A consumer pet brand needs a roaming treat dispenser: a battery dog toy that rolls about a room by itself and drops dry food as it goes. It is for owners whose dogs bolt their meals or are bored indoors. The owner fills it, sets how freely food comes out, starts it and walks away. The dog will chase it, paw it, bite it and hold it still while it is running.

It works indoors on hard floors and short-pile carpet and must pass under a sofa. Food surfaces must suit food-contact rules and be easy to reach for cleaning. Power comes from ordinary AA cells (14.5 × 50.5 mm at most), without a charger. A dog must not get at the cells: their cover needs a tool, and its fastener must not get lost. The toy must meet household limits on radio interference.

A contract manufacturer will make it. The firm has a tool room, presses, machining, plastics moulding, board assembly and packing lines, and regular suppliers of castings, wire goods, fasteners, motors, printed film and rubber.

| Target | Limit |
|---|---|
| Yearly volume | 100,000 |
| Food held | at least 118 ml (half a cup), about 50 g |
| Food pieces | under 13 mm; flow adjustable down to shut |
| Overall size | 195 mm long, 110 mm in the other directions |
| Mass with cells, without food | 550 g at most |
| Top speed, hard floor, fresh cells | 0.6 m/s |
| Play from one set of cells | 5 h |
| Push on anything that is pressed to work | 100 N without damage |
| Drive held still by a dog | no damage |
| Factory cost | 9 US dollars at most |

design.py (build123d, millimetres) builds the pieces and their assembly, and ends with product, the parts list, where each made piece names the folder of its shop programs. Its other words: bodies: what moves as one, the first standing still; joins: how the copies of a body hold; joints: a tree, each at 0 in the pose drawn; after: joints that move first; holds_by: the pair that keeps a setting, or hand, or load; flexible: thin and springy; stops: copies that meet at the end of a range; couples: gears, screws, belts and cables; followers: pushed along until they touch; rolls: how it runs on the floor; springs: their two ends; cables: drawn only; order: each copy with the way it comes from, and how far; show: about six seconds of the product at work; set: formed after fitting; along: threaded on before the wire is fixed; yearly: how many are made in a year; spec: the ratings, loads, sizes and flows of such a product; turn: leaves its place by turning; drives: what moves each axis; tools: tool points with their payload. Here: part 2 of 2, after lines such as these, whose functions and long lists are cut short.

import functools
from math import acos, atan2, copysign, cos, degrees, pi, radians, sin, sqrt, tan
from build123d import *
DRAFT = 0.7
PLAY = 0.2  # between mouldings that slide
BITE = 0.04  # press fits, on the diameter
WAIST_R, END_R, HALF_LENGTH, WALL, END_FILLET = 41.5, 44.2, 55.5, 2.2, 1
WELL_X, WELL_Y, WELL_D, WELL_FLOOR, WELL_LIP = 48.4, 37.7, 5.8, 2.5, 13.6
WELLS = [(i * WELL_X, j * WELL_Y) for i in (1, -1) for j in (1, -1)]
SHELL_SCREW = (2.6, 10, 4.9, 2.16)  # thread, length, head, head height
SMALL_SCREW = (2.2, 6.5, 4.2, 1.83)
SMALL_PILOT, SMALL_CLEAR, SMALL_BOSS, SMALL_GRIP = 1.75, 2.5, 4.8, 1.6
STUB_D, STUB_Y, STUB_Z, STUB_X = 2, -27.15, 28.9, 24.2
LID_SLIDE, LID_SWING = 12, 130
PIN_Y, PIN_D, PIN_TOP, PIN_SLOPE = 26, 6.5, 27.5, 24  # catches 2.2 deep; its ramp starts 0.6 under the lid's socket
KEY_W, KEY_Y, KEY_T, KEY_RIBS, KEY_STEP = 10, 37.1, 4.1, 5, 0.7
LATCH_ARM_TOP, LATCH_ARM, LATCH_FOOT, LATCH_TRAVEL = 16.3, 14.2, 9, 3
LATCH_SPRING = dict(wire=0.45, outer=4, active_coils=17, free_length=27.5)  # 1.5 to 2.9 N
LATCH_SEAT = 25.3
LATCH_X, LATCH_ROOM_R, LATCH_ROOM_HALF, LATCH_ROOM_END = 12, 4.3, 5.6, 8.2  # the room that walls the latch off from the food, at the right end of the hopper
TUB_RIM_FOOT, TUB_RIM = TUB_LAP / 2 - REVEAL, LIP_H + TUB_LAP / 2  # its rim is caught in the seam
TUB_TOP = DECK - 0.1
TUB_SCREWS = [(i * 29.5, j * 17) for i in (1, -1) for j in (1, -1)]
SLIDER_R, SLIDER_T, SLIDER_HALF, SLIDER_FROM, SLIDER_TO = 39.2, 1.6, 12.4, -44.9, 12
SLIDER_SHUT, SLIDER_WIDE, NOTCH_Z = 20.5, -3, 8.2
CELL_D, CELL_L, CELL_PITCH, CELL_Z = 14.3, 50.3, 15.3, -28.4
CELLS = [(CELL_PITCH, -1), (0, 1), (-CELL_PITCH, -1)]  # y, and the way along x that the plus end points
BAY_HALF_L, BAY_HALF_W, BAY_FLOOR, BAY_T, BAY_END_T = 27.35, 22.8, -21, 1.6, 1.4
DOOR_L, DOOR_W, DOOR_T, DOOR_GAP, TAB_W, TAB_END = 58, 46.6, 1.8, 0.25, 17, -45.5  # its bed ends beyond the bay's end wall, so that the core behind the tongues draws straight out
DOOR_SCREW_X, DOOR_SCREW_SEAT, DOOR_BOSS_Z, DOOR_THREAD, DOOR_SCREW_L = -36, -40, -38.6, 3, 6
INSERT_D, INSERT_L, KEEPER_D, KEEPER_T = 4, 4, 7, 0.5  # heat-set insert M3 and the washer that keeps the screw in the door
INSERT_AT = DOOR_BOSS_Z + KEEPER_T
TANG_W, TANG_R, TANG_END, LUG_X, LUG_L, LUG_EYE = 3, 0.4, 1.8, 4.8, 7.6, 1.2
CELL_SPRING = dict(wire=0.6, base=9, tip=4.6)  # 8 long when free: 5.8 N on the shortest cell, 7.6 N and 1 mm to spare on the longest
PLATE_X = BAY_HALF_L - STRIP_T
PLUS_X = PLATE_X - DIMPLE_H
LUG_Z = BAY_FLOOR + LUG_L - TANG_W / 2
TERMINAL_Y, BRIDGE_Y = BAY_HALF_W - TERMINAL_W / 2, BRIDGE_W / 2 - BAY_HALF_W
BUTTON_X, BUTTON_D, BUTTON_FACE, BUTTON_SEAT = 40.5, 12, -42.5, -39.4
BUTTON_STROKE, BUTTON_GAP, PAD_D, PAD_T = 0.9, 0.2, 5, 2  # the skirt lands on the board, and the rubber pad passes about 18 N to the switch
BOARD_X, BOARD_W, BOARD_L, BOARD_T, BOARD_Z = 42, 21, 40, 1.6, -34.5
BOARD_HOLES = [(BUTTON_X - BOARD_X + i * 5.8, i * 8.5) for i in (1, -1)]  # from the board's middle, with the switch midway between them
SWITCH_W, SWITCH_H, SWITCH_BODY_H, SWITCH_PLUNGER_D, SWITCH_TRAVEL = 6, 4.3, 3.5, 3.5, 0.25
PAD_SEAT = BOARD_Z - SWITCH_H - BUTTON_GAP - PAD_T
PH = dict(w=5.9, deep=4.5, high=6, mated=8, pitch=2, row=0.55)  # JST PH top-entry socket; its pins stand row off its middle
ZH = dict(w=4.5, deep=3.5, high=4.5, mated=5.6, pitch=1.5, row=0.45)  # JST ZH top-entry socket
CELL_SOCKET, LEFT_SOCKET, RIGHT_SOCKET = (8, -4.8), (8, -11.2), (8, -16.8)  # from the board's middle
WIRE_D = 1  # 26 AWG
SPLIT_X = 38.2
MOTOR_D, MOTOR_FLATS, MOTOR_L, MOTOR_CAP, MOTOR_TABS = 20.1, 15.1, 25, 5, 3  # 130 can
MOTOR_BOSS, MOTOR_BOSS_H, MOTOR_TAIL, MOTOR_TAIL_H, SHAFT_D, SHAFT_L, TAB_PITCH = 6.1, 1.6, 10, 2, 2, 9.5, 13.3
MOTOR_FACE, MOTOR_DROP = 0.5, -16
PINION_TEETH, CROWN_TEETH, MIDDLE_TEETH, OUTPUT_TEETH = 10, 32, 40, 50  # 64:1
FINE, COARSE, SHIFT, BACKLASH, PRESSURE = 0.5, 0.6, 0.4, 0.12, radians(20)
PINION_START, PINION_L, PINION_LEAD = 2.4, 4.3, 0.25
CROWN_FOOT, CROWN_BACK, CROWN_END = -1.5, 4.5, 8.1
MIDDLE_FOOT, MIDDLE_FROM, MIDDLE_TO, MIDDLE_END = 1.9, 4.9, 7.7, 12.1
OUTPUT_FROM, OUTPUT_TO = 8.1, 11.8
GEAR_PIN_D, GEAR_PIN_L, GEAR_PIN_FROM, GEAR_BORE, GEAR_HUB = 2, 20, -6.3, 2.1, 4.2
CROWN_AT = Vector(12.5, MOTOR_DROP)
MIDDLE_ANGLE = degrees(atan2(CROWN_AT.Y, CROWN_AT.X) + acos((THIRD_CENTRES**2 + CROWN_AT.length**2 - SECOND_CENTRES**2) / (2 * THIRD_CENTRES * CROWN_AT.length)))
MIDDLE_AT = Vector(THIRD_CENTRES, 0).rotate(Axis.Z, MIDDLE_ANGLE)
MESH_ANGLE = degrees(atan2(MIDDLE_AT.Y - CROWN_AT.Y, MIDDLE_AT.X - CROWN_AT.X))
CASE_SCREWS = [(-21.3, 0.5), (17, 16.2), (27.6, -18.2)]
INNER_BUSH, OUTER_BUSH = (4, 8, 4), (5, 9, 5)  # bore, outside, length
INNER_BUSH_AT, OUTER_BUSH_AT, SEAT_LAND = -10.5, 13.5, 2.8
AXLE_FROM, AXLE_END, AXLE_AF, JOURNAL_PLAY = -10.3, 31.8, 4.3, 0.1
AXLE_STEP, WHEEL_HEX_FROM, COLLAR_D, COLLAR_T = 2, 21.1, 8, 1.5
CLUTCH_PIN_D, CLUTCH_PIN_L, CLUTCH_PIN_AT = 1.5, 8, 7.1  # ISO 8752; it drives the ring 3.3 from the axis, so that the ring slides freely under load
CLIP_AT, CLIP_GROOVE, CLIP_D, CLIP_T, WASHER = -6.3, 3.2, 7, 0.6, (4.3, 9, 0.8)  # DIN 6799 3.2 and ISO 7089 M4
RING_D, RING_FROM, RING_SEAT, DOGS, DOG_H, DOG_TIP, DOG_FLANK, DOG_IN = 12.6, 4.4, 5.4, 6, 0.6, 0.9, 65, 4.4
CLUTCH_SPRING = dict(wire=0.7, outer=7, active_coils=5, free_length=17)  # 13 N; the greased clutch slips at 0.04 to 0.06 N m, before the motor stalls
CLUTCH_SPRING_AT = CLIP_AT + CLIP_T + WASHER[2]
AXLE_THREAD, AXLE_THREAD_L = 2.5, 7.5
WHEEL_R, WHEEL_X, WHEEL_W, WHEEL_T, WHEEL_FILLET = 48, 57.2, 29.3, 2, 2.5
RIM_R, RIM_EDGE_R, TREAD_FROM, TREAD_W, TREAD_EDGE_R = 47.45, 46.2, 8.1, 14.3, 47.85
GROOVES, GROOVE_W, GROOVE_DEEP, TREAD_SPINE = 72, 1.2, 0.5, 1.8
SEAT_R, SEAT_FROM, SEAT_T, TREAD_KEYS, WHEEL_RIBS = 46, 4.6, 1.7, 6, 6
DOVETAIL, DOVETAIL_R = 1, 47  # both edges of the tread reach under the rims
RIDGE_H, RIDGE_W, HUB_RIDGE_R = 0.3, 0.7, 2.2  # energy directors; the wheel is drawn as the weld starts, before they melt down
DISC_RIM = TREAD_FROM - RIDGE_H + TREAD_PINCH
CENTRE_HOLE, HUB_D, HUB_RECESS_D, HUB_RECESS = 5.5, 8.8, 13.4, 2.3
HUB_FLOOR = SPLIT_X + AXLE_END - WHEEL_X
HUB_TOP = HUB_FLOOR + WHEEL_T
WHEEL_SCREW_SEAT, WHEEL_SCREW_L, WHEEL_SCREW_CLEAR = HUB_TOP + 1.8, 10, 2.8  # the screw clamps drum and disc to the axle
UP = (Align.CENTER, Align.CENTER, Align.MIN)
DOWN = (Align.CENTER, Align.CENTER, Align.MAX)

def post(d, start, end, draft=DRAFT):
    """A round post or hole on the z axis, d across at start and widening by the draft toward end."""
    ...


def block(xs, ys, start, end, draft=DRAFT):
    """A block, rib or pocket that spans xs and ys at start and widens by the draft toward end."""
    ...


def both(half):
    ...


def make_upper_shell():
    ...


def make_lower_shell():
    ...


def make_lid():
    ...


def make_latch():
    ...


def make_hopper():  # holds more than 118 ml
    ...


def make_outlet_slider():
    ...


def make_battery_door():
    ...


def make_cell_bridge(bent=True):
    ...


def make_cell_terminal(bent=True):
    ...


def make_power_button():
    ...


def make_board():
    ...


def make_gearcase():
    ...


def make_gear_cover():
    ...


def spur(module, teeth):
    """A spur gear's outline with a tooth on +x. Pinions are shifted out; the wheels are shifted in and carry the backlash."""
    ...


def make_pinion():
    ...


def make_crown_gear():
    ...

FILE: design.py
def make_middle_gear():
    with BuildPart() as gear:
        add(post(GEAR_HUB, MIDDLE_FOOT, MIDDLE_FROM))
        extrude(Pos(0, 0, MIDDLE_FROM) * Rot(0, 0, MESH_ANGLE + 180 / MIDDLE_TEETH) * spur(FINE, MIDDLE_TEETH), MIDDLE_TO - MIDDLE_FROM, dir=(0, 0, 1))
        with BuildSketch(Plane.XY.offset(MIDDLE_FROM)):
            Circle(8.1)
            Circle(3, mode=Mode.SUBTRACT)
        extrude(amount=1.3, mode=Mode.SUBTRACT)
        extrude(Pos(0, 0, MIDDLE_TO) * Rot(0, 0, MIDDLE_ANGLE) * spur(COARSE, PINION_TEETH), MIDDLE_END - MIDDLE_TO, dir=(0, 0, 1))
        add(post(GEAR_BORE, MIDDLE_FROM + 0.5, MIDDLE_END + 1, 0), mode=Mode.SUBTRACT)
        add(post(GEAR_BORE, MIDDLE_FROM + 0.5, MIDDLE_FOOT - 1, 2), mode=Mode.SUBTRACT)
    return gear.part


def dog(inner, outer, high):
    """One tooth of the overload clutch, standing on the clutch ring and reaching into the output gear's inner face."""
    flank = tan(radians(DOG_FLANK))
    halves = [(DOG_TIP / 2 + (DOG_H - z) * flank, OUTPUT_FROM + z) for z in (-0.15, high)]
    return Solid.extrude(Face(Wire.make_polygon([(inner, y, z) for y, z in halves] + [(inner, -y, z) for y, z in reversed(halves)])), (outer - inner, 0, 0))


def make_output_gear():
    with BuildPart() as gear:
        extrude(Pos(0, 0, OUTPUT_FROM) * Rot(0, 0, MIDDLE_ANGLE + 180 / OUTPUT_TEETH) * spur(COARSE, OUTPUT_TEETH), OUTPUT_TO - OUTPUT_FROM, dir=(0, 0, 1))
        with BuildSketch(Plane.XY.offset(OUTPUT_TO)):
            Circle(12.3)
            Circle(COLLAR_D / 2 + 0.3, mode=Mode.SUBTRACT)
        extrude(amount=-1.7, mode=Mode.SUBTRACT)
        with PolarLocations(0, DOGS):
            add(dog(DOG_IN - PLAY, RING_D / 2 + PLAY, DOG_H + 0.1), mode=Mode.SUBTRACT)
        add(post(OUTER_BUSH[0] + 0.05, OUTPUT_FROM - 1, OUTPUT_TO + 1, 0), mode=Mode.SUBTRACT)
    return gear.part


def make_clutch_ring():
    with BuildPart() as ring:
        add(post(RING_D, OUTPUT_FROM - 0.1, RING_FROM, -DRAFT))
        with PolarLocations(0, DOGS):
            add(dog(DOG_IN, RING_D / 2 - 0.3, DOG_H))
        add(post(CLUTCH_SPRING["outer"] + 0.4, RING_SEAT, RING_FROM - 1, 0), mode=Mode.SUBTRACT)
        add(post(OUTER_BUSH[0] + 0.1, RING_FROM, OUTPUT_TO, 0), mode=Mode.SUBTRACT)
        add(block(both((CLUTCH_PIN_D + PLAY) / 2), both(CLUTCH_PIN_L / 2 + PLAY), CLUTCH_PIN_AT - 1, OUTPUT_TO, 0), mode=Mode.SUBTRACT)
    return ring.part


def axle_profile():
    """The half axle's outline as (r, z), before its hexagon, groove, cross hole and thread."""
    small, large, collar, top = (INNER_BUSH[0] - JOURNAL_PLAY) / 2, (OUTER_BUSH[0] - JOURNAL_PLAY) / 2, COLLAR_D / 2, OUTPUT_TO + COLLAR_T
    return [(0, AXLE_FROM), (small - 0.3, AXLE_FROM), (small, AXLE_FROM + 0.3), (small, AXLE_STEP - 1), (large, AXLE_STEP), (large, OUTPUT_TO),
            (collar - 0.3, OUTPUT_TO), (collar, OUTPUT_TO + 0.3), (collar, top - 0.3), (collar - 0.3, top), (large, top), (large, AXLE_END - 0.4), (large - 0.4, AXLE_END), (0, AXLE_END)]


def make_half_axle():
    with BuildPart() as axle:
        with BuildSketch(Plane.XZ):
            Polygon(*axle_profile(), align=None)
        revolve(axis=Axis.Z)
        with Locations((0, 0, CLUTCH_PIN_AT)):
            Cylinder(CLUTCH_PIN_D / 2, COLLAR_D, rotation=(90, 0, 0), mode=Mode.SUBTRACT)
        with BuildSketch(Plane.XY.offset(WHEEL_HEX_FROM)):
            Circle(COLLAR_D / 2)
            RegularPolygon(AXLE_AF / 2, 6, major_radius=False, mode=Mode.SUBTRACT)
        extrude(amount=AXLE_END - WHEEL_HEX_FROM, mode=Mode.SUBTRACT)
        with BuildSketch(Plane.XY.offset(CLIP_AT)):
            Circle(COLLAR_D / 2)
            Circle(CLIP_GROOVE / 2, mode=Mode.SUBTRACT)
        extrude(amount=CLIP_T + 0.05, mode=Mode.SUBTRACT)
        add(post(AXLE_THREAD, AXLE_END, AXLE_END - AXLE_THREAD_L, 0), mode=Mode.SUBTRACT)
        add(post(2.05, AXLE_END, AXLE_END - AXLE_THREAD_L - 1.5, 0), mode=Mode.SUBTRACT)
    return axle.part


# ---------------------------------------------------------------- wheels
def seat_r(z):
    return SEAT_R - (TREAD_FROM + TREAD_W + DOVETAIL - z) * tan(radians(0.55))


def tread_key():
    """One of the ribs that key the tread, midway between two of its grooves."""
    return block((SEAT_R - 1, SEAT_R + 0.5), both(1), TREAD_FROM, TREAD_FROM + TREAD_W + DOVETAIL + 0.5, 0.55).rotate(Axis.Z, 180 / GROOVES)


def make_wheel_drum():
    shoulder, floor, bore = TREAD_FROM + TREAD_W, WHEEL_W - WHEEL_T, seat_r(SEAT_FROM) - SEAT_T
    with BuildPart() as drum:
        with BuildSketch(Plane.XZ) as section:
            with BuildLine():
                SagittaArc((RIM_R, shoulder), (RIM_EDGE_R, WHEEL_W), -0.1)
                Polyline((RIM_EDGE_R, WHEEL_W), (CENTRE_HOLE / 2 + 0.05, WHEEL_W), (CENTRE_HOLE / 2 - 0.1, WHEEL_SCREW_SEAT), (WHEEL_SCREW_CLEAR / 2, WHEEL_SCREW_SEAT),
                         (WHEEL_SCREW_CLEAR / 2, HUB_TOP), (HUB_D / 2 - 0.4, HUB_TOP), (HUB_D / 2 - 0.2, floor), (bore - 0.25, floor), (bore, SEAT_FROM),  # inside
                         (seat_r(SEAT_FROM) - 0.4, SEAT_FROM), (seat_r(SEAT_FROM + 0.4), SEAT_FROM + 0.4), (SEAT_R, shoulder + DOVETAIL), (DOVETAIL_R, shoulder), (RIM_R, shoulder))
            make_face()
            fillet(section.vertices().group_by(Axis.Y)[-1].sort_by(Axis.X)[-1], WHEEL_FILLET)
            fillet(section.vertices().sort_by_distance((bore, floor))[0], 1)
        revolve(axis=Axis.Z)
        with PolarLocations(0, TREAD_KEYS):
            add(tread_key())
        with PolarLocations(0, WHEEL_RIBS):
            add(block((HUB_D / 2 - 0.8, bore + 0.4), both(0.55), floor - 4, floor + 0.5))
    return drum.part


def make_wheel_disc():
    lap, floor = seat_r(TREAD_FROM - DOVETAIL) + 0.08, HUB_RECESS + WHEEL_T
    bore, ledge, hub = lap - SEAT_T - 0.3, SEAT_FROM - RIDGE_H, HUB_TOP - RIDGE_H
    with BuildPart() as disc:
        with BuildSketch(Plane.XZ) as section:
            with BuildLine():
                SagittaArc((RIM_EDGE_R, 0), (RIM_R, DISC_RIM), -0.12)
                Polyline((RIM_R, DISC_RIM), (DOVETAIL_R, DISC_RIM), (lap, DISC_RIM - DOVETAIL), (lap - 0.03, ledge), (bore, ledge), (bore - 0.1, WHEEL_T),  # inside
                         (HUB_RECESS_D / 2 + 1.9, WHEEL_T), (HUB_RECESS_D / 2 + 1.7, floor), (HUB_D / 2 + 0.15, floor), (HUB_D / 2, hub), (WHEEL_SCREW_CLEAR / 2, hub),
                         (WHEEL_SCREW_CLEAR / 2, HUB_RECESS), (HUB_RECESS_D / 2, HUB_RECESS), (HUB_RECESS_D / 2 + 0.1, 0), (RIM_EDGE_R, 0))
            make_face()
            fillet(section.vertices().group_by(Axis.Y)[0].sort_by(Axis.X)[-1], WHEEL_FILLET)
            fillet(section.vertices().sort_by_distance((bore, WHEEL_T))[0], 1)
            # a ridge under the drum's rim and one under its hub, so that the weld shuts the wheel all round
            with Locations((seat_r(SEAT_FROM) - 1, ledge), (HUB_RIDGE_R, hub)):
                Trapezoid(RIDGE_W, RIDGE_H, 45, align=(Align.CENTER, Align.MIN))
        revolve(axis=Axis.Z)
        for k in range(WHEEL_RIBS):
            rib = block((HUB_D / 2 - 0.6, bore + 0.4), both(0.5), HUB_FLOOR, WHEEL_T - 0.5, 0.55) - post(HUB_RECESS_D + 1, 0, floor - 0.5, 0)
            add(rib.split(Plane((HUB_D / 2, 0, HUB_FLOOR - 1), z_dir=(0.2, 0, 1)), Keep.BOTTOM).rotate(Axis.Z, 360 * k / WHEEL_RIBS))
        # hexagon socket for the axle
        with BuildSketch(Plane.XY.offset(HUB_FLOOR)):
            RegularPolygon((AXLE_AF + 0.04) / 2, 6, major_radius=False)
        extrude(amount=-HUB_FLOOR, taper=-0.55, mode=Mode.SUBTRACT)
        add(post(AXLE_AF, HUB_RECESS + 0.7, HUB_RECESS - 0.1, 45), mode=Mode.SUBTRACT)
    return disc.part


def make_tread():
    root, middle, end = TREAD_FROM - DOVETAIL, TREAD_FROM + TREAD_W / 2, TREAD_FROM + TREAD_W
    with BuildPart() as tread:
        with BuildSketch(Plane.XZ):
            with BuildLine():
                Polyline((seat_r(root), root), (seat_r(root) + 0.08, root), (DOVETAIL_R, TREAD_FROM), (TREAD_EDGE_R, TREAD_FROM), (WHEEL_R, middle), (TREAD_EDGE_R, end), (DOVETAIL_R, end),
                         (SEAT_R, end + DOVETAIL), close=True)
            make_face()
        revolve(axis=Axis.Z)
        with PolarLocations(0, TREAD_KEYS):
            add(tread_key(), mode=Mode.SUBTRACT)
        with PolarLocations(0, GROOVES):
            for side in (1, -1):
                add(block((WHEEL_R - GROOVE_DEEP, WHEEL_R + 1), both(GROOVE_W / 2), middle + side * TREAD_SPINE / 2, middle + side * (TREAD_W / 2 + 0.5)), mode=Mode.SUBTRACT)
    return tread.part


# ---------------------------------------------------------------- springs and bought parts
def tube(bore, outside, length, edge=0):
    with BuildPart() as part:
        Cylinder(outside / 2, length, align=UP)
        Hole(bore / 2)
        if edge:
            chamfer(part.edges().filter_by(GeomType.CIRCLE), edge)
    return part.part


def make_latch_spring():
    return tube(LATCH_SPRING["outer"] - 2 * LATCH_SPRING["wire"], LATCH_SPRING["outer"], LATCH_SEAT - TUB_RIM)


def make_clutch_spring():
    return tube(CLUTCH_SPRING["outer"] - 2 * CLUTCH_SPRING["wire"], CLUTCH_SPRING["outer"], RING_SEAT - CLUTCH_SPRING_AT)


def make_cell_spring():
    wire, base, tip, high = CELL_SPRING["wire"], CELL_SPRING["base"] / 2, CELL_SPRING["tip"] / 2, PLATE_X + PLUS_X - CELL_L
    with BuildPart() as spring:
        with BuildSketch(Plane.XZ):
            Polygon((base - wire, 0), (base, 0), (base, wire), (tip, high), (tip - wire, high), (base - wire, wire), align=None)
        revolve(axis=Axis.Z)
    return spring.part


def make_button_pad():
    with BuildPart() as pad:
        Cone(PAD_D / 2 - 0.4, PAD_D / 2, PAD_T, align=DOWN)
    return pad.part


def make_inner_bush():
    return tube(*INNER_BUSH, 0.2)


def make_outer_bush():
    return tube(*OUTER_BUSH, 0.3)


def make_spring_washer():
    return tube(*WASHER)


def make_axle_clip():
    with BuildPart() as clip:
        add(tube(CLIP_GROOVE, CLIP_D, CLIP_T))
        with BuildSketch():
            Polygon((0, -1.35), (1, -1.35), (4, -2.6), (4, 2.6), (1, 1.35), (0, 1.35), align=None)
        extrude(amount=CLIP_T, mode=Mode.SUBTRACT)
    return clip.part


def make_gear_pin():
    with BuildPart() as pin:
        Cylinder(GEAR_PIN_D / 2, GEAR_PIN_L, align=UP)
        chamfer(pin.edges().filter_by(GeomType.CIRCLE), 0.2)
    return pin.part


def make_clutch_pin():  # drawn as it sits in its hole; it is 1.75 across when free
    with BuildPart() as pin:
        add(tube(CLUTCH_PIN_D - 0.6, CLUTCH_PIN_D + BITE, CLUTCH_PIN_L, 0.1))
        add(block(both(0.1), (0, CLUTCH_PIN_D), 0, CLUTCH_PIN_L, 0), mode=Mode.SUBTRACT)
    return pin.part


def pan_screw(d, length, head, high, point):
    with BuildPart() as screw:
        with BuildSketch(Plane.XZ):
            Polygon((0, -length), (d * (0.1 if point else 0.38), -length), (d / 2, d * (0.8 if point else 0.12) - length), (d / 2, 0), (head / 2, 0), (head / 2, high), (0, high), align=None)
        revolve(axis=Axis.Z)
        fillet(screw.edges().filter_by(GeomType.CIRCLE).group_by(Axis.Z)[-1], high * 0.5)
        for turn in (0, 90):
            add(block(both(head * 0.27), both(head * 0.07), high, high * 0.4, 0).rotate(Axis.Z, turn), mode=Mode.SUBTRACT)
    return screw.part


def make_shell_screw():
    return pan_screw(*SHELL_SCREW, True)


def make_small_screw():
    return pan_screw(*SMALL_SCREW, True)


def make_wheel_screw():
    return pan_screw(AXLE_THREAD, WHEEL_SCREW_L, 5, 2.1, False)


def make_door_screw():
    return pan_screw(DOOR_THREAD, DOOR_SCREW_L, 5.6, 2.4, False)


def make_door_insert():  # its knurl melts into the boss
    with BuildPart() as insert:
        Cylinder(INSERT_D / 2, INSERT_L, align=DOWN)
        Hole(DOOR_THREAD / 2)
    return insert.part


def make_screw_keeper():  # its inner teeth grip the thread
    return tube(DOOR_THREAD, KEEPER_D, KEEPER_T)


def make_cell():
    with BuildPart() as cell:
        Cylinder(CELL_D / 2, CELL_L - 1.2, align=UP)
        chamfer(cell.edges().filter_by(GeomType.CIRCLE), 0.4)
        Cylinder(2.55, CELL_L, align=UP)
    return cell.part


def make_motor():
    with BuildPart() as motor:
        for less, top, length in ((0, 0, MOTOR_L - MOTOR_CAP), (1, MOTOR_CAP - MOTOR_L, MOTOR_CAP)):
            with BuildSketch(Plane.XY.offset(top)):
                Circle((MOTOR_D - less) / 2)
                Rectangle(MOTOR_D, MOTOR_FLATS - less, mode=Mode.INTERSECT)
            extrude(amount=-length)
        fillet(motor.faces().sort_by(Axis.Z)[-1].edges(), 0.9)
        add(post(MOTOR_BOSS, MOTOR_BOSS_H, 0, 0))
        add(post(MOTOR_TAIL, -MOTOR_L, -MOTOR_L - MOTOR_TAIL_H, 0))
        add(post(SHAFT_D + 0.04, MOTOR_BOSS_H, -2.6, 0), mode=Mode.SUBTRACT)
        with Locations(*[(x, 0, -MOTOR_L) for x in both(TAB_PITCH / 2)]):
            Box(0.4, 2, MOTOR_TABS, align=DOWN)
    return motor.part


def make_motor_shaft():  # the knurl under the pinion stands 0.05 proud
    with BuildPart() as shaft:
        add(post(SHAFT_D, -2.5, SHAFT_L, 0))
        chamfer(shaft.edges().group_by(Axis.Z)[-1], 0.2)
    return shaft.part


def make_motor_capacitor():
    """It lies behind the motor with a lead on each terminal."""
    with BuildPart() as capacitor:
        add(post(4, -0.1, -2.1, 0))
        fillet(capacitor.edges().filter_by(GeomType.CIRCLE), 0.7)
        add(Solid.make_cylinder(0.25, TAB_PITCH + 0.8, Plane((-TAB_PITCH / 2 - 0.4, 0, -0.25 - 0.5), z_dir=(1, 0, 0))))
        with Locations(*[(x, 0, 0) for x in both(TAB_PITCH / 2)]):
            Box(0.8, 0.8, 1, align=DOWN)
    return capacitor.part


def make_power_switch():
    with BuildPart() as body:
        Box(SWITCH_W, SWITCH_W, SWITCH_BODY_H, align=UP)
        add(post(SWITCH_PLUNGER_D + 0.1, SWITCH_BODY_H, SWITCH_BODY_H - 0.8 - SWITCH_TRAVEL, 0), mode=Mode.SUBTRACT)
        with GridLocations(7.4, 4.5, 2, 2):
            Box(1.6, 0.7, 0.3, align=UP)
    return body.part


def make_switch_plunger():
    with BuildPart() as plunger:
        add(post(SWITCH_PLUNGER_D, SWITCH_BODY_H - 0.8, SWITCH_H, 0))
        chamfer(plunger.edges().group_by(Axis.Z)[-1], 0.15)
    return plunger.part


def plug(kind, grip=BITE):
    """A two-way plug with its key, standing in its socket; the two ways lie along y."""
    wide, deep, foot = kind["w"] / 2 - 0.5 + grip / 2, kind["deep"] / 2 - 0.5, 1.5
    with BuildPart() as housing:
        add(block(both(deep), both(wide), foot, kind["mated"], 0))
        add(block((deep, deep + 0.5), both(0.6), foot, kind["mated"], 0))
    return housing.part


def socket(kind):
    with BuildPart() as housing:
        Box(kind["deep"], kind["w"], kind["high"], align=UP)
        add(plug(kind, 0), mode=Mode.SUBTRACT)
    return housing.part


def make_cell_socket():
    return socket(PH)


def make_cell_plug():
    return plug(PH)


def make_motor_socket():
    return socket(ZH)


def make_motor_plug():
    return plug(ZH)


# ---------------------------------------------------------------- places
BARREL = Pos(0, 0, WHEEL_R)
ENDS = [BARREL, BARREL * Rot(0, 0, 180)]  # right, left
DRIVES = [end * Pos(SPLIT_X, 0, 0) * Location(Plane.YZ) for end in ENDS]
WHEELS = [end * Pos(WHEEL_X, 0, 0) * Location(Plane.YZ) for end in ENDS]
MOTORS = [drive * Pos(MOTOR_FACE, MOTOR_DROP) * Location(Plane.YZ) for drive in DRIVES]
BOARD = BARREL * Pos(BOARD_X, 0, BOARD_Z)
SWITCH = BOARD * Pos(BUTTON_X - BOARD_X, 0) * Rot(180, 0, 90)
SOCKETS = [BOARD * Pos(x, y, BOARD_T) for x, y in (CELL_SOCKET, RIGHT_SOCKET, LEFT_SOCKET)]
CELL_AXES = [BARREL * Pos(0, y, CELL_Z) * Rot(0, 90 * way, 0) for y, way in CELLS]  # z toward the plus end
FROM_BELOW = Rot(180, 0, 0)


def contact_place(end, y):
    return end * Location(Plane((BAY_HALF_L, y, BAY_FLOOR), x_dir=(0, 1, 0), z_dir=(-1, 0, 0)))


if __name__ == "__main__":
    small_screw, gear_pin, clutch_pin = make_small_screw(), make_gear_pin(), make_clutch_pin()
    gearcase, gear_cover, motor, motor_shaft, motor_capacitor = make_gearcase(), make_gear_cover(), make_motor(), make_motor_shaft(), make_motor_capacitor()
    pinion, crown_gear, middle_gear, output_gear, clutch_ring = make_pinion(), make_crown_gear(), make_middle_gear(), make_output_gear(), make_clutch_ring()
    half_axle, clutch_spring, spring_washer, axle_clip = make_half_axle(), make_clutch_spring(), make_spring_washer(), make_axle_clip()
    inner_bush, outer_bush, wheel_screw, shell_screw = make_inner_bush(), make_outer_bush(), make_wheel_screw(), make_shell_screw()
    wheel_drum, wheel_disc, tread = make_wheel_drum(), make_wheel_disc(), make_tread()
    cell, cell_spring, cell_bridge, cell_terminal = make_cell(), make_cell_spring(), make_cell_bridge(), make_cell_terminal()
    motor_socket, motor_plug = make_motor_socket(), make_motor_plug()
    assembly = Compound(children=[
        BARREL * make_lower_shell(),  # Lower shell-1
        BARREL * make_upper_shell(),  # Upper shell-1
        *[BARREL * Pos(x, y, -WELL_FLOOR) * FROM_BELOW * shell_screw for x, y in WELLS],  # Shell screw
        BARREL * make_lid(),  # Lid-1
        BARREL * Pos(LATCH_X, 0) * make_latch(),  # Latch-1
        BARREL * Pos(LATCH_X, PIN_Y, TUB_RIM) * make_latch_spring(),  # Latch spring-1
        BARREL * make_hopper(),  # Hopper-1
        BARREL * make_outlet_slider(),  # Outlet slider-1
        BARREL * make_battery_door(),  # Battery door-1
        BARREL * Pos(DOOR_SCREW_X, 0, DOOR_SCREW_SEAT) * FROM_BELOW * make_door_screw(),  # Door screw-1
        BARREL * Pos(DOOR_SCREW_X, 0, DOOR_BOSS_Z) * make_screw_keeper(),  # Screw keeper-1
        BARREL * Pos(DOOR_SCREW_X, 0, INSERT_AT) * FROM_BELOW * make_door_insert(),  # Door insert-1
        *[place * Pos(0, 0, PLUS_X - CELL_L) * cell for place in CELL_AXES],  # Cell
        *[place * Pos(0, 0, -PLATE_X) * cell_spring for place in CELL_AXES],  # Cell spring
        *[contact_place(end, TERMINAL_Y) * cell_terminal for end in ENDS],  # Cell terminal
        *[contact_place(end, BRIDGE_Y) * cell_bridge for end in ENDS],  # Cell bridge
        BARREL * Pos(BUTTON_X, 0) * make_power_button(),  # Power button-1
        BARREL * Pos(BUTTON_X, 0, PAD_SEAT) * FROM_BELOW * make_button_pad(),  # Button pad-1
        BOARD * make_board(),  # Board-1
        SWITCH * make_power_switch(),  # Power switch-1
        SWITCH * make_switch_plunger(),  # Switch plunger-1
        SOCKETS[0] * make_cell_socket(),  # Cell socket-1
        SOCKETS[0] * make_cell_plug(),  # Cell plug-1
        *[place * motor_socket for place in SOCKETS[1:]],  # Motor socket
        *[place * motor_plug for place in SOCKETS[1:]],  # Motor plug
        *[drive * gearcase for drive in DRIVES],  # Gearcase
        *[drive * gear_cover for drive in DRIVES],  # Gear cover
        *[place * motor for place in MOTORS],  # Motor
        *[place * motor_shaft for place in MOTORS],  # Motor shaft
        *[place * Pos(0, 0, -MOTOR_L - MOTOR_TABS) * motor_capacitor for place in MOTORS],  # Motor capacitor
        *[place * Pos(0, 0, PINION_START) * pinion for place in MOTORS],  # Pinion
        *[drive * Pos(CROWN_AT) * crown_gear for drive in DRIVES],  # Crown gear
        *[drive * Pos(MIDDLE_AT) * middle_gear for drive in DRIVES],  # Middle gear
        *[drive * Pos(at.X, at.Y, GEAR_PIN_FROM) * gear_pin for drive in DRIVES for at in (CROWN_AT, MIDDLE_AT)],  # Gear pin
        *[drive * output_gear for drive in DRIVES],  # Output gear
        *[drive * Pos(0, CLUTCH_PIN_L / 2, CLUTCH_PIN_AT) * Rot(90, 0, 0) * clutch_pin for drive in DRIVES],  # Clutch pin
        *[drive * clutch_ring for drive in DRIVES],  # Clutch ring
        *[drive * Pos(0, 0, CLUTCH_SPRING_AT) * clutch_spring for drive in DRIVES],  # Clutch spring
        *[drive * Pos(0, 0, CLIP_AT + CLIP_T) * spring_washer for drive in DRIVES],  # Spring washer
        *[drive * Pos(0, 0, CLIP_AT) * axle_clip for drive in DRIVES],  # Axle clip
        *[drive * half_axle for drive in DRIVES],  # Half axle
        *[drive * Pos(0, 0, INNER_BUSH_AT) * inner_bush for drive in DRIVES],  # Inner bush
        *[drive * Pos(0, 0, OUTER_BUSH_AT) * outer_bush for drive in DRIVES],  # Outer bush
        *[wheel * wheel_drum for wheel in WHEELS],  # Wheel drum
        *[wheel * wheel_disc for wheel in WHEELS],  # Wheel disc
        *[wheel * tread for wheel in WHEELS],  # Tread
        *[wheel * Pos(0, 0, WHEEL_SCREW_SEAT) * wheel_screw for wheel in WHEELS],  # Wheel screw
        *[drive * Pos(x, y, SMALL_GRIP) * small_screw for drive in DRIVES for x, y in CASE_SCREWS],  # Gearcase screw
        *[BARREL * Pos(x, y, TUB_TOP - SMALL_GRIP) * FROM_BELOW * small_screw for x, y in TUB_SCREWS],  # Hopper screw
        *[BOARD * Pos(x, y, BOARD_T) * small_screw for x, y in BOARD_HOLES],  # Board screw
    ])


# ---------------------------------------------------------------- the product
GREY, GREEN = "#85878f plastic", "#8fe035 rubber"
MOTOR = "small brushed DC motor 130, 6 V, 12500 rpm, knurled shaft"
TACT = "tactile switch 6 x 6 x 4.3, surface mount, 1.6 N"
SIDES = (("right", 1, 1), ("left", 2, -1))  # name, copy, way out along x
ABOVE, BELOW = [0, 0, 1], [0, 0, -1]
SPRUNG_PLATES = ((1, "Cell terminal-1"), (2, "Cell bridge-2"), (3, "Cell bridge-1"))  # the contact at the minus end of each cell


def moulded(folder, material="ABS", finish=GREY):
    return {"folder": folder, "material": material, "finish": finish}


def spot(place, x=0, y=0, z=0):
    return [round(v, 3) for v in (place * Pos(x, y, z)).position]


def copies(name, first, count):
    return [f"{name}-{k}" for k in range(first, first + count)]


def put(what, way, travel):
    return {"put": what if isinstance(what, list) else [what], "from": way, "travel": travel}


def lead(colour, *points):
    """A wire through points of the barrel."""
    way = [Vector(p) for p in points]
    ahead = [(b - a).normalized() for a, b in zip(way, way[1:])]
    along = [ahead[0], *((a + b).normalized() for a, b in zip(ahead, ahead[1:])), ahead[-1]]
    return {"d": WIRE_D, "finish": f"{colour} plastic", "through": [["barrel", spot(BARREL, *p), [round(v, 3) for v in d]] for p, d in zip(way, along)]}


def into_plug(place, kind, pin, level):
    """A wire comes from the front at that level and bends down into its plug; pin is -1 or 1."""
    x, y, top = BOARD_X + place[0], place[1] + pin * kind["pitch"] / 2, BOARD_Z + BOARD_T + kind["mated"]
    return [(x - pin * 0.55, y - 3.2, level), (x - pin * 0.55, y - 0.9, level - 0.7), (x, y, min(level - 3, top + 1)), (x, y, top - 0.2)]


def in_loom(aside, above):
    """One of four wires that cross the bay between fence and cradle and pass behind the right motor; aside and above are -1 or 1."""
    way = [Vector(p) for p in ((25.6, 21, -17.85), (25.6, -21, -17.85), (26.6, -26.8, -18.6), (30, -30.8, -20.2), (35, -31.8, -21), (43, -31.8, -21), (47.6, -30.2, -21.1), (50, -26, -21.2))]
    ahead = [b - a for a, b in zip([way[0], *way], [*way[1:], way[-1]])]
    return [tuple(p + (Vector(d.Y, -d.X, 0).normalized() * aside + Vector(0, 0, above)) * 0.55) for p, d in zip(way, ahead)]


def slack(x, y, z, r):
    """A half turn over the top, toward +x: the slack that lets the right drive be plugged in while it is held above its seat."""
    return [(x - r * cos(k * pi / 4), y, z + r * sin(k * pi / 4)) for k in range(5)]


def drive_steps(side, n, way):
    out, inward, ahead = [way, 0, 0], [-way, 0, 0], [0, way, 0]
    return [
        {"group": f"{side} motor", "steps": [{"put": [f"Motor-{n}", f"Motor shaft-{n}"]}, put(f"Pinion-{n}", ahead, 15), put(f"Motor capacitor-{n}", [0, -way, 0], 10)]},
        {"group": f"{side} axle", "steps": [{"put": [f"Half axle-{n}"]}, put(f"Output gear-{n}", inward, 30), put(f"Clutch pin-{n}", ABOVE, 12),
                                            *(put(f"{name}-{n}", inward, 30) for name in ("Clutch ring", "Clutch spring", "Spring washer")), put(f"Axle clip-{n}", [0, -way, 0], 12)]},
        {"group": f"{side} cover", "steps": [{"put": [f"Gear cover-{n}"]}, put(f"Outer bush-{n}", inward, 25)]},
        {"group": f"{side} drive", "steps": [{"put": [f"Gearcase-{n}"]}, put(f"Inner bush-{n}", out, 20), put(copies("Gear pin", 2 * n - 1, 2), out, 20), put(f"@{side} motor", out, 30),
                                             put(f"Crown gear-{n}", out, 25), put(f"Middle gear-{n}", out, 25), put(f"@{side} axle", out, 35), put(f"@{side} cover", out, 40),
                                             put(copies("Gearcase screw", 3 * n - 2, 3), out, 40)]},
        {"group": f"{side} wheel", "steps": [{"put": [f"Wheel drum-{n}"]}, put(f"Tread-{n}", inward, 25), put(f"Wheel disc-{n}", inward, 25)]}]


product = {
    "name": "Roaming treat dispenser dog toy",
    "yearly": 100000,
    "pieces": {
        "Lower shell": moulded("lower_shell"),
        "Upper shell": moulded("upper_shell"),
        "Lid": moulded("lid"),
        "Latch": moulded("latch", "acetal (POM)"),
        "Latch spring": {"folder": "latch_spring", "material": "stainless steel 304", "finish": "stainless steel"},
        "Hopper": moulded("hopper", "PP", "#63656b plastic"),
        "Outlet slider": {**moulded("outlet_slider"), "flexible": True},  # only its two fingers bend
        "Battery door": moulded("battery_door"),
        "Power button": moulded("power_button"),
        "Cell terminal": {"folder": "cell_terminal", "material": "steel DC01", "finish": "nickel", "set": True},
        "Cell bridge": {"folder": "cell_bridge", "material": "steel DC01", "finish": "nickel", "set": True},
        "Board": {"folder": "board", "material": "FR4", "finish": "green plastic"},
        "Gearcase": moulded("gearcase", finish="#d9d6c8 plastic"),
        "Gear cover": moulded("gear_cover", finish="#d9d6c8 plastic"),
        "Pinion": moulded("pinion", "acetal (POM)", "white plastic"),

        "Crown gear": moulded("crown_gear", "PA6", "#efe6c8 plastic"),
        "Middle gear": moulded("middle_gear", "acetal (POM)", "white plastic"),
        "Output gear": moulded("output_gear", "PA6", "#efe6c8 plastic"),
        "Clutch ring": moulded("clutch_ring", "acetal (POM)", "white plastic"),
        "Clutch spring": {"folder": "clutch_spring", "material": "spring steel", "finish": "steel"},
        "Half axle": {"folder": "half_axle", "material": "bolt steel 23MnB4", "finish": "nickel",
                      "threads": [{"male": False, "d": AXLE_THREAD, "pitch": 0.45, "from": [0, 0, AXLE_END], "to": [0, 0, AXLE_END - AXLE_THREAD_L]}]},
        "Wheel drum": moulded("wheel_drum"),
        "Wheel disc": moulded("wheel_disc"),
        "Tread": moulded("tread", "TPE", GREEN),
        "Motor": {"bought": MOTOR, "material": "steel", "finish": "zinc steel", "grams": 16.6},
        "Motor shaft": {"bought": MOTOR, "material": "steel", "finish": "steel", "grams": 0.27},
        "Motor capacitor": {"bought": "ceramic disc capacitor 100 nF 50 V", "material": "ceramic", "finish": "#c8802a plastic", "grams": 0.1},
        "Inner bush": {"bought": "sintered bronze bush 4 x 8 x 4", "material": "sintered bronze SINT-A50, oil-soaked", "finish": "bronze", "grams": 1.0},
        "Outer bush": {"bought": "sintered bronze bush 5 x 9 x 5", "material": "sintered bronze SINT-A50, oil-soaked", "finish": "bronze", "grams": 1.45},
        "Gear pin": {"bought": "ISO2338 2x20"},
        "Clutch pin": {"bought": "slotted spring pin ISO 8752 1.5 x 8", "material": "spring steel", "finish": "black steel", "grams": 0.07},
        "Spring washer": {"bought": "ISO7089 M4"},
        "Axle clip": {"bought": "DIN6799 3.2"},
        "Cell": {"bought": "CELL AA", "finish": "#b87333 paint", "grams": 23},
        "Cell spring": {"bought": "conical AA battery contact spring, nickel plated, wire 0.6, 9 to 4.6 across, 8 free, 1.4 N/mm", "material": "spring steel", "finish": "nickel", "grams": 0.2},
        "Button pad": {"bought": "FOOT 5x2"},
        "Power switch": {"bought": TACT, "material": "pa6", "finish": "black plastic", "grams": 0.25},
        "Switch plunger": {"bought": TACT, "material": "pom", "finish": "grey plastic", "grams": 0.025},
        "Cell socket": {"bought": "JST B2B-PH-K socket, 2 way, 2 A", "material": "PA6", "finish": "white plastic", "grams": 0.2},
        "Cell plug": {"bought": "JST PHR-2 keyed plug, 2 way, 2 A", "material": "PA6", "finish": "white plastic", "grams": 0.15},
        "Motor socket": {"bought": "JST B2B-ZR socket, 2 way, 1 A", "material": "PA6", "finish": "#efe6c8 plastic", "grams": 0.15},
        "Motor plug": {"bought": "JST ZHR-2 keyed plug, 2 way, 1 A", "material": "PA6", "finish": "white plastic", "grams": 0.1},
        "Shell screw": {"bought": "TAPPING 2.6x10"},
        **{f"{name} screw": {"bought": "TAPPING 2.2x6.5"} for name in ("Gearcase", "Hopper", "Board")},
        "Wheel screw": {"bought": "ISO7045 M2.5x10 with nylon locking patch"},
        "Door screw": {"bought": "ISO7045 M3x6"},
        "Screw keeper": {"bought": "nylon retaining washer for M3 screws, 7 x 0.5", "material": "PA6", "finish": "white plastic", "grams": 0.02},
        "Door insert": {"bought": "INSERT M3x4"},
    },
    "bodies": {
        "barrel": ["Lower shell-1"],
        **{f"{side} wheel": [f"{name}-{n}" for name in ("Half axle", "Output gear", "Clutch pin", "Clutch ring", "Clutch spring", "Spring washer", "Axle clip", "Wheel disc", "Wheel drum", "Tread", "Wheel screw")]
           for side, n, _ in SIDES},
        **{f"{side} middle gear": [f"Middle gear-{n}"] for side, n, _ in SIDES},
        **{f"{side} crown gear": [f"Crown gear-{n}"] for side, n, _ in SIDES},
        **{f"{side} rotor": [f"Motor shaft-{n}", f"Pinion-{n}"] for side, n, _ in SIDES},
        "lid": ["Lid-1"], "latch": ["Latch-1"], "slider": ["Outlet slider-1"], "button": ["Power button-1", "Button pad-1"], "plunger": ["Switch plunger-1"],
    },
    "joins": [
        ["Door insert-1", "Lower shell-1", "press"],  # knurled and pressed in hot
        *[[f"{name}-{n}", "Lower shell-1", "stake"] for name in ("Cell terminal", "Cell bridge") for n in (1, 2)],  # tangs bent over
        *[[copy, "Board-1", "solder"] for copy in ("Power switch-1", "Cell socket-1", "Motor socket-1", "Motor socket-2")],
        *[[f"Cell spring-{n}", plate, "solder"] for n, plate in SPRUNG_PLATES],
        ["Button pad-1", "Power button-1", "glue"],  # self-adhesive
        # The plugs are held by their friction locks and pull out by hand
        # The treads are a grade of TPE that bonds to ABS. The wheels are welded ultrasonically, with the horn on the disc, 4.3 from the seam.
        # Bushes and gear pins are also shut in at both ends; the pinions bite on a knurl.
        ["Cell plug-1", "Cell socket-1", "press"],
        *[[f"{a}-{n}", f"{b}-{n}", how] for n in (1, 2) for a, b, how in (
            ("Motor plug", "Motor socket", "press"), ("Motor capacitor", "Motor", "solder"), ("Pinion", "Motor shaft", "press"), ("Inner bush", "Gearcase", "press"),
            ("Outer bush", "Gear cover", "press"), ("Clutch pin", "Half axle", "press"), ("Tread", "Wheel drum", "overmould"), ("Wheel disc", "Wheel drum", "weld"))],
        *[[f"Gear pin-{k}", f"Gearcase-{(k + 1) // 2}", "press"] for k in range(1, 5)],
    ],
    "joints": [
        *[{"name": f"{side} {name}", "type": "hinge", "on": "barrel", "moves": f"{side} {name}", "at": at, "axis": axis} for side, n, way in SIDES for name, at, axis in (
            ("wheel", spot(DRIVES[n - 1], z=OUTER_BUSH_AT), [1, 0, 0]),
            ("middle gear", spot(DRIVES[n - 1], MIDDLE_AT.X, MIDDLE_AT.Y, MIDDLE_TO), [1, 0, 0]),
            ("crown gear", spot(DRIVES[n - 1], CROWN_AT.X, CROWN_AT.Y, CROWN_BACK), [1, 0, 0]),
            ("rotor", spot(MOTORS[n - 1]), [0, 1, 0]))],
        {"name": "latch", "type": "slide", "on": "barrel", "moves": "latch", "at": spot(BARREL, LATCH_X, PIN_Y, LATCH_ARM_TOP + 4), "axis": BELOW, "range": [0, LATCH_TRAVEL]},
        {"name": "lid", "type": "turn-slide", "on": "barrel", "moves": "lid", "at": spot(BARREL, 0, STUB_Y, STUB_Z), "axis": [0, 1, 0], "about": [1, 0, 0],
         "range": {"slide": [0, LID_SLIDE], "turn": [0, LID_SWING]}, "after": {"latch": LATCH_TRAVEL, "lid.slide": LID_SLIDE}, "holds_by": "hand"},
        {"name": "slider", "type": "hinge", "on": "barrel", "moves": "slider", "at": spot(BARREL), "axis": [-1, 0, 0], "range": [SLIDER_WIDE, SLIDER_SHUT],
         "holds_by": ["Outlet slider-1", "Hopper-1"]},
        {"name": "button", "type": "slide", "on": "barrel", "moves": "button", "at": spot(BARREL, BUTTON_X, 0, BUTTON_SEAT), "axis": ABOVE, "range": [0, BUTTON_STROKE]},
        {"name": "plunger", "type": "slide", "on": "barrel", "moves": "plunger", "at": spot(SWITCH, z=SWITCH_H), "axis": ABOVE, "range": [0, SWITCH_TRAVEL]},
    ],
    "stops": [{"joint": "latch", "at": 0, "between": ["Latch-1", "Upper shell-1"]}, {"joint": "latch", "at": LATCH_TRAVEL, "between": ["Latch-1", "Hopper-1"]},
              {"joint": "lid.slide", "at": LID_SLIDE, "between": ["Lid-1", "Hopper-1"]}, {"joint": "button", "at": 0, "between": ["Power button-1", "Lower shell-1"]},
              {"joint": "button", "at": BUTTON_STROKE, "between": ["Power button-1", "Board-1"]},
              {"joint": "slider", "at": SLIDER_WIDE, "between": ["Outlet slider-1", "Lower shell-1"]}, {"joint": "slider", "at": SLIDER_SHUT, "between": ["Outlet slider-1", "Upper shell-1"]}],
    "couples": [{"follows": f"{side} {a}", "drive": f"{side} {b}", "ratio": ratio, "between": [f"{p}-{n}", f"{q}-{n}"]} for side, n, _ in SIDES for a, b, ratio, p, q in (
        ("middle gear", "wheel", -OUTPUT_TEETH / PINION_TEETH, "Middle gear", "Output gear"),
        ("crown gear", "middle gear", -MIDDLE_TEETH / PINION_TEETH, "Crown gear", "Middle gear"),
        ("rotor", "crown gear", CROWN_TEETH / PINION_TEETH, "Pinion", "Crown gear"))],
    "followers": [{"joint": "plunger", "between": ["Switch plunger-1", "Button pad-1"], "toward": -1}],
    "springs": [{"copy": "Latch spring-1", "from": ["barrel", spot(BARREL, LATCH_X, PIN_Y, TUB_RIM)], "to": ["latch", spot(BARREL, LATCH_X, PIN_Y, LATCH_SEAT)]}],
    # The peak is what the output gear gets at the bridge's limit of 0.6 A; stalled at 0.75 A, the motor would give 0.1. The clutch lets go below both.
    "drives": [{"joint": f"{side} wheel", "by": [f"Motor-{n}", f"Motor shaft-{n}"], "rated": 0.03, "peak": 0.08, "speed": 720, "brake": False} for side, n, _ in SIDES],
    "tools": [{"on": "Hopper-1", "at": spot(BARREL), "payload_kg": 0.05}],
    "rolls": {"along": [0, 1, 0], "wheels": [[f"{side} wheel", f"Tread-{n}"] for side, n, _ in SIDES]},
    # Supply: one rail of 4.5 V from three AA cells, 0.33 A in play and 1.2 A at most, through a reverse-polarity transistor and a resettable fuse that holds 0.5 A and trips at 1 A.
    # Cells: lugs of the terminals -> red and black leads -> cell plug, J1. A diode and 47 uF keep the controller alive for 30 ms when a knock lifts a cell.
    # Right motor: bridge A of the DRV8833 -> J2 -> two leads. Left motor: bridge B -> J3 -> two leads along the cell bay.
    # A shunt of 0.33 ohm limits each bridge to 0.6 A. The controller reads both shunts and the fault line, and rests a motor that draws over 0.3 A for a second.
    # The barrel's weight reacts 0.03 N m, so the controller ramps the motors up over a second to travel, and starts them at once to tumble.
    # The power switch, the vibration switch and the sounder are on the board; holding the button puts the bridges to sleep.
    "cables": [
        lead("red", (-PLATE_X, -TERMINAL_Y - LUG_X, LUG_Z), (-25.4, -17, -15.8), (-25.4, -11, -17.8), (-25.6, 15, -17.8), (-25.6, 22.5, -17.8), (-23.5, 26.3, -20), (-18, 26.4, -23.5),
             (-12, 26.4, -23.9), (12, 26.4, -23.9), (18, 26.4, -23.3), (23, 26.2, -20.4), (24.9, 24.2, -17.9), *in_loom(1, 1), *into_plug(CELL_SOCKET, PH, -1, -20.6)),
        lead("black", (PLATE_X, TERMINAL_Y + LUG_X, LUG_Z), (26.2, 17.5, -15.6), (26.15, 12, -17.3), *in_loom(-1, 1)[1:], *into_plug(CELL_SOCKET, PH, 1, -20.6)),
        lead("red", (37.2, -26.9, -22.7), (34.8, -27.6, -20), (34.4, -28.2, -14), *slack(39.8, -28.4, 0, 5.4), (45.2, -28.4, -18), (45.8, -28.6, -22.5), (48.2, -28, -23.6), (49.9, -25.4, -23.6),
             *into_plug(RIGHT_SOCKET, ZH, -1, -23.6)),
        lead("black", (38.2, -26.9, -8.7), (37.2, -28, -5), *slack(40.2, -28.4, 0, 3.4), (43.6, -28.4, -18), (44.2, -27.4, -22.6), (47.6, -26.9, -23.6), (48.7, -25, -23.6),
             *into_plug(RIGHT_SOCKET, ZH, 1, -23.6)),
        lead("yellow", (-37.2, 26.9, -22.7), (-30, 27.6, -23.6), (-12, 27.6, -23.9), (12, 27.6, -23.9), (18.5, 27.6, -23.7), (23.5, 27, -21.4), (25, 24.6, -19), *in_loom(1, -1),
             *into_plug(LEFT_SOCKET, ZH, -1, -22)),
        lead("blue", (-37.2, 26.9, -9.4), (-33, 28, -13), (-27, 28.8, -21), (-12, 28.8, -23.9), (12, 28.8, -23.9), (19, 28.8, -23.7), (24.4, 27.8, -21.4), (26.1, 25, -19), *in_loom(-1, -1),
             *into_plug(LEFT_SOCKET, ZH, 1, -22)),
    ],
    # Each plug comes on its leads. The motors' leads are soldered on before the motors go in, the cells' leads to the lugs as soon as the contacts are fast.
    # All plugs go straight down into the fixed board, the right motor's while its drive is held above the shell. Gears and clutches are greased before the covers go on.
    "order": [
        *[step for side in SIDES for step in drive_steps(*side)],
        {"group": "board", "steps": [{"put": ["Board-1"]}, put(["Power switch-1", "Switch plunger-1"], BELOW, 10), put(["Cell socket-1", *copies("Motor socket", 1, 2)], ABOVE, 10)]},
        {"group": "button", "steps": [{"put": ["Power button-1"]}, put("Button pad-1", ABOVE, 10)]},
        *[{"group": f"minus contact {n}", "steps": [{"put": [plate]}, put(f"Cell spring-{n}", [CELLS[n - 1][1], 0, 0], 10)]} for n, plate in SPRUNG_PLATES],
        {"group": "hopper", "steps": [{"put": ["Hopper-1"]}, put("Outlet slider-1", [0, -1, 0], 20)]},
        {"group": "top", "steps": [{"put": ["Upper shell-1"]}, put("Lid-1", [0, 1, 0], 75), put("Latch-1", BELOW, 35), put("Latch spring-1", BELOW, 30),
                                   put("@hopper", BELOW, 35), put(copies("Hopper screw", 1, 4), BELOW, 55)]},
        {"put": ["Lower shell-1"]},
        put("Cell terminal-2", BELOW, 35), *[put(f"@minus contact {n}", BELOW, 35) for n, _ in SPRUNG_PLATES],
        put("Door insert-1", BELOW, 15), put("@button", ABOVE, 50), put("@board", ABOVE, 45), put(copies("Board screw", 1, 2), ABOVE, 45), put("Cell plug-1", ABOVE, 40),
        put("@left drive", ABOVE, 35), put("Motor plug-2", ABOVE, 40), put("Motor plug-1", ABOVE, 40), put("@right drive", ABOVE, 35),
        put("@top", ABOVE, 50), put(copies("Shell screw", 1, 4), BELOW, 55),
        *[put(what, [way, 0, 0], 30) for side, n, way in SIDES for what in (f"@{side} wheel", f"Wheel screw-{n}")],
        put(copies("Cell", 1, 3), BELOW, 30), put("Screw keeper-1", BELOW, 15),
        {"put": ["Battery door-1"], "turn": {"at": spot(BARREL, DOOR_L / 2, 0, -WAIST_R), "axis": [0, -1, 0], "angle": 30}, "path": [[-3, 0, -3], [0, 0, -20]]},
        put("Door screw-1", BELOW, 20),
    ],
    "show": [
        {"move": {"latch": LATCH_TRAVEL}, "seconds": 0.3}, {"move": {"lid.slide": LID_SLIDE}, "seconds": 0.4}, {"move": {"lid.turn": LID_SWING - 5, "slider": SLIDER_SHUT}, "seconds": 0.8},
        {"move": {"lid.turn": 0}, "seconds": 0.6}, {"move": {"lid.slide": 0}, "seconds": 0.3}, {"move": {"latch": 0, "slider": 0}, "seconds": 0.4},
        {"move": {"button": BUTTON_STROKE}, "seconds": 0.2}, {"move": {"button": 0}, "seconds": 0.2},
        {"move": {"roll": -200}, "seconds": 1.5}, {"move": {"roll": 100}, "seconds": 1.8},
    ],
    "spec": {"size": [2 * (WHEEL_X + WHEEL_W), 2 * WHEEL_R, 2 * WHEEL_R], "volts": 4.5, "watts": 1.5, "run_hours": 5,
             "flows": [{"of": "kibble", "bar": 0, "in": spot(BARREL, 0, 0, 10), "out": spot(BARREL, 0, -SLIDER_R, 6), "open": {"slider": SLIDER_WIDE}, "bore": 13}],
             "loads": [{"on": "Power button-1", "newtons": 100, "way": ABOVE, "at": spot(BARREL, BUTTON_X, 0, BUTTON_FACE)},  # a bite
                       {"on": "Latch-1", "newtons": 100, "way": BELOW, "at": spot(BARREL, LATCH_X, KEY_Y, LATCH_ARM_TOP)}],
             "grams": 460},
}
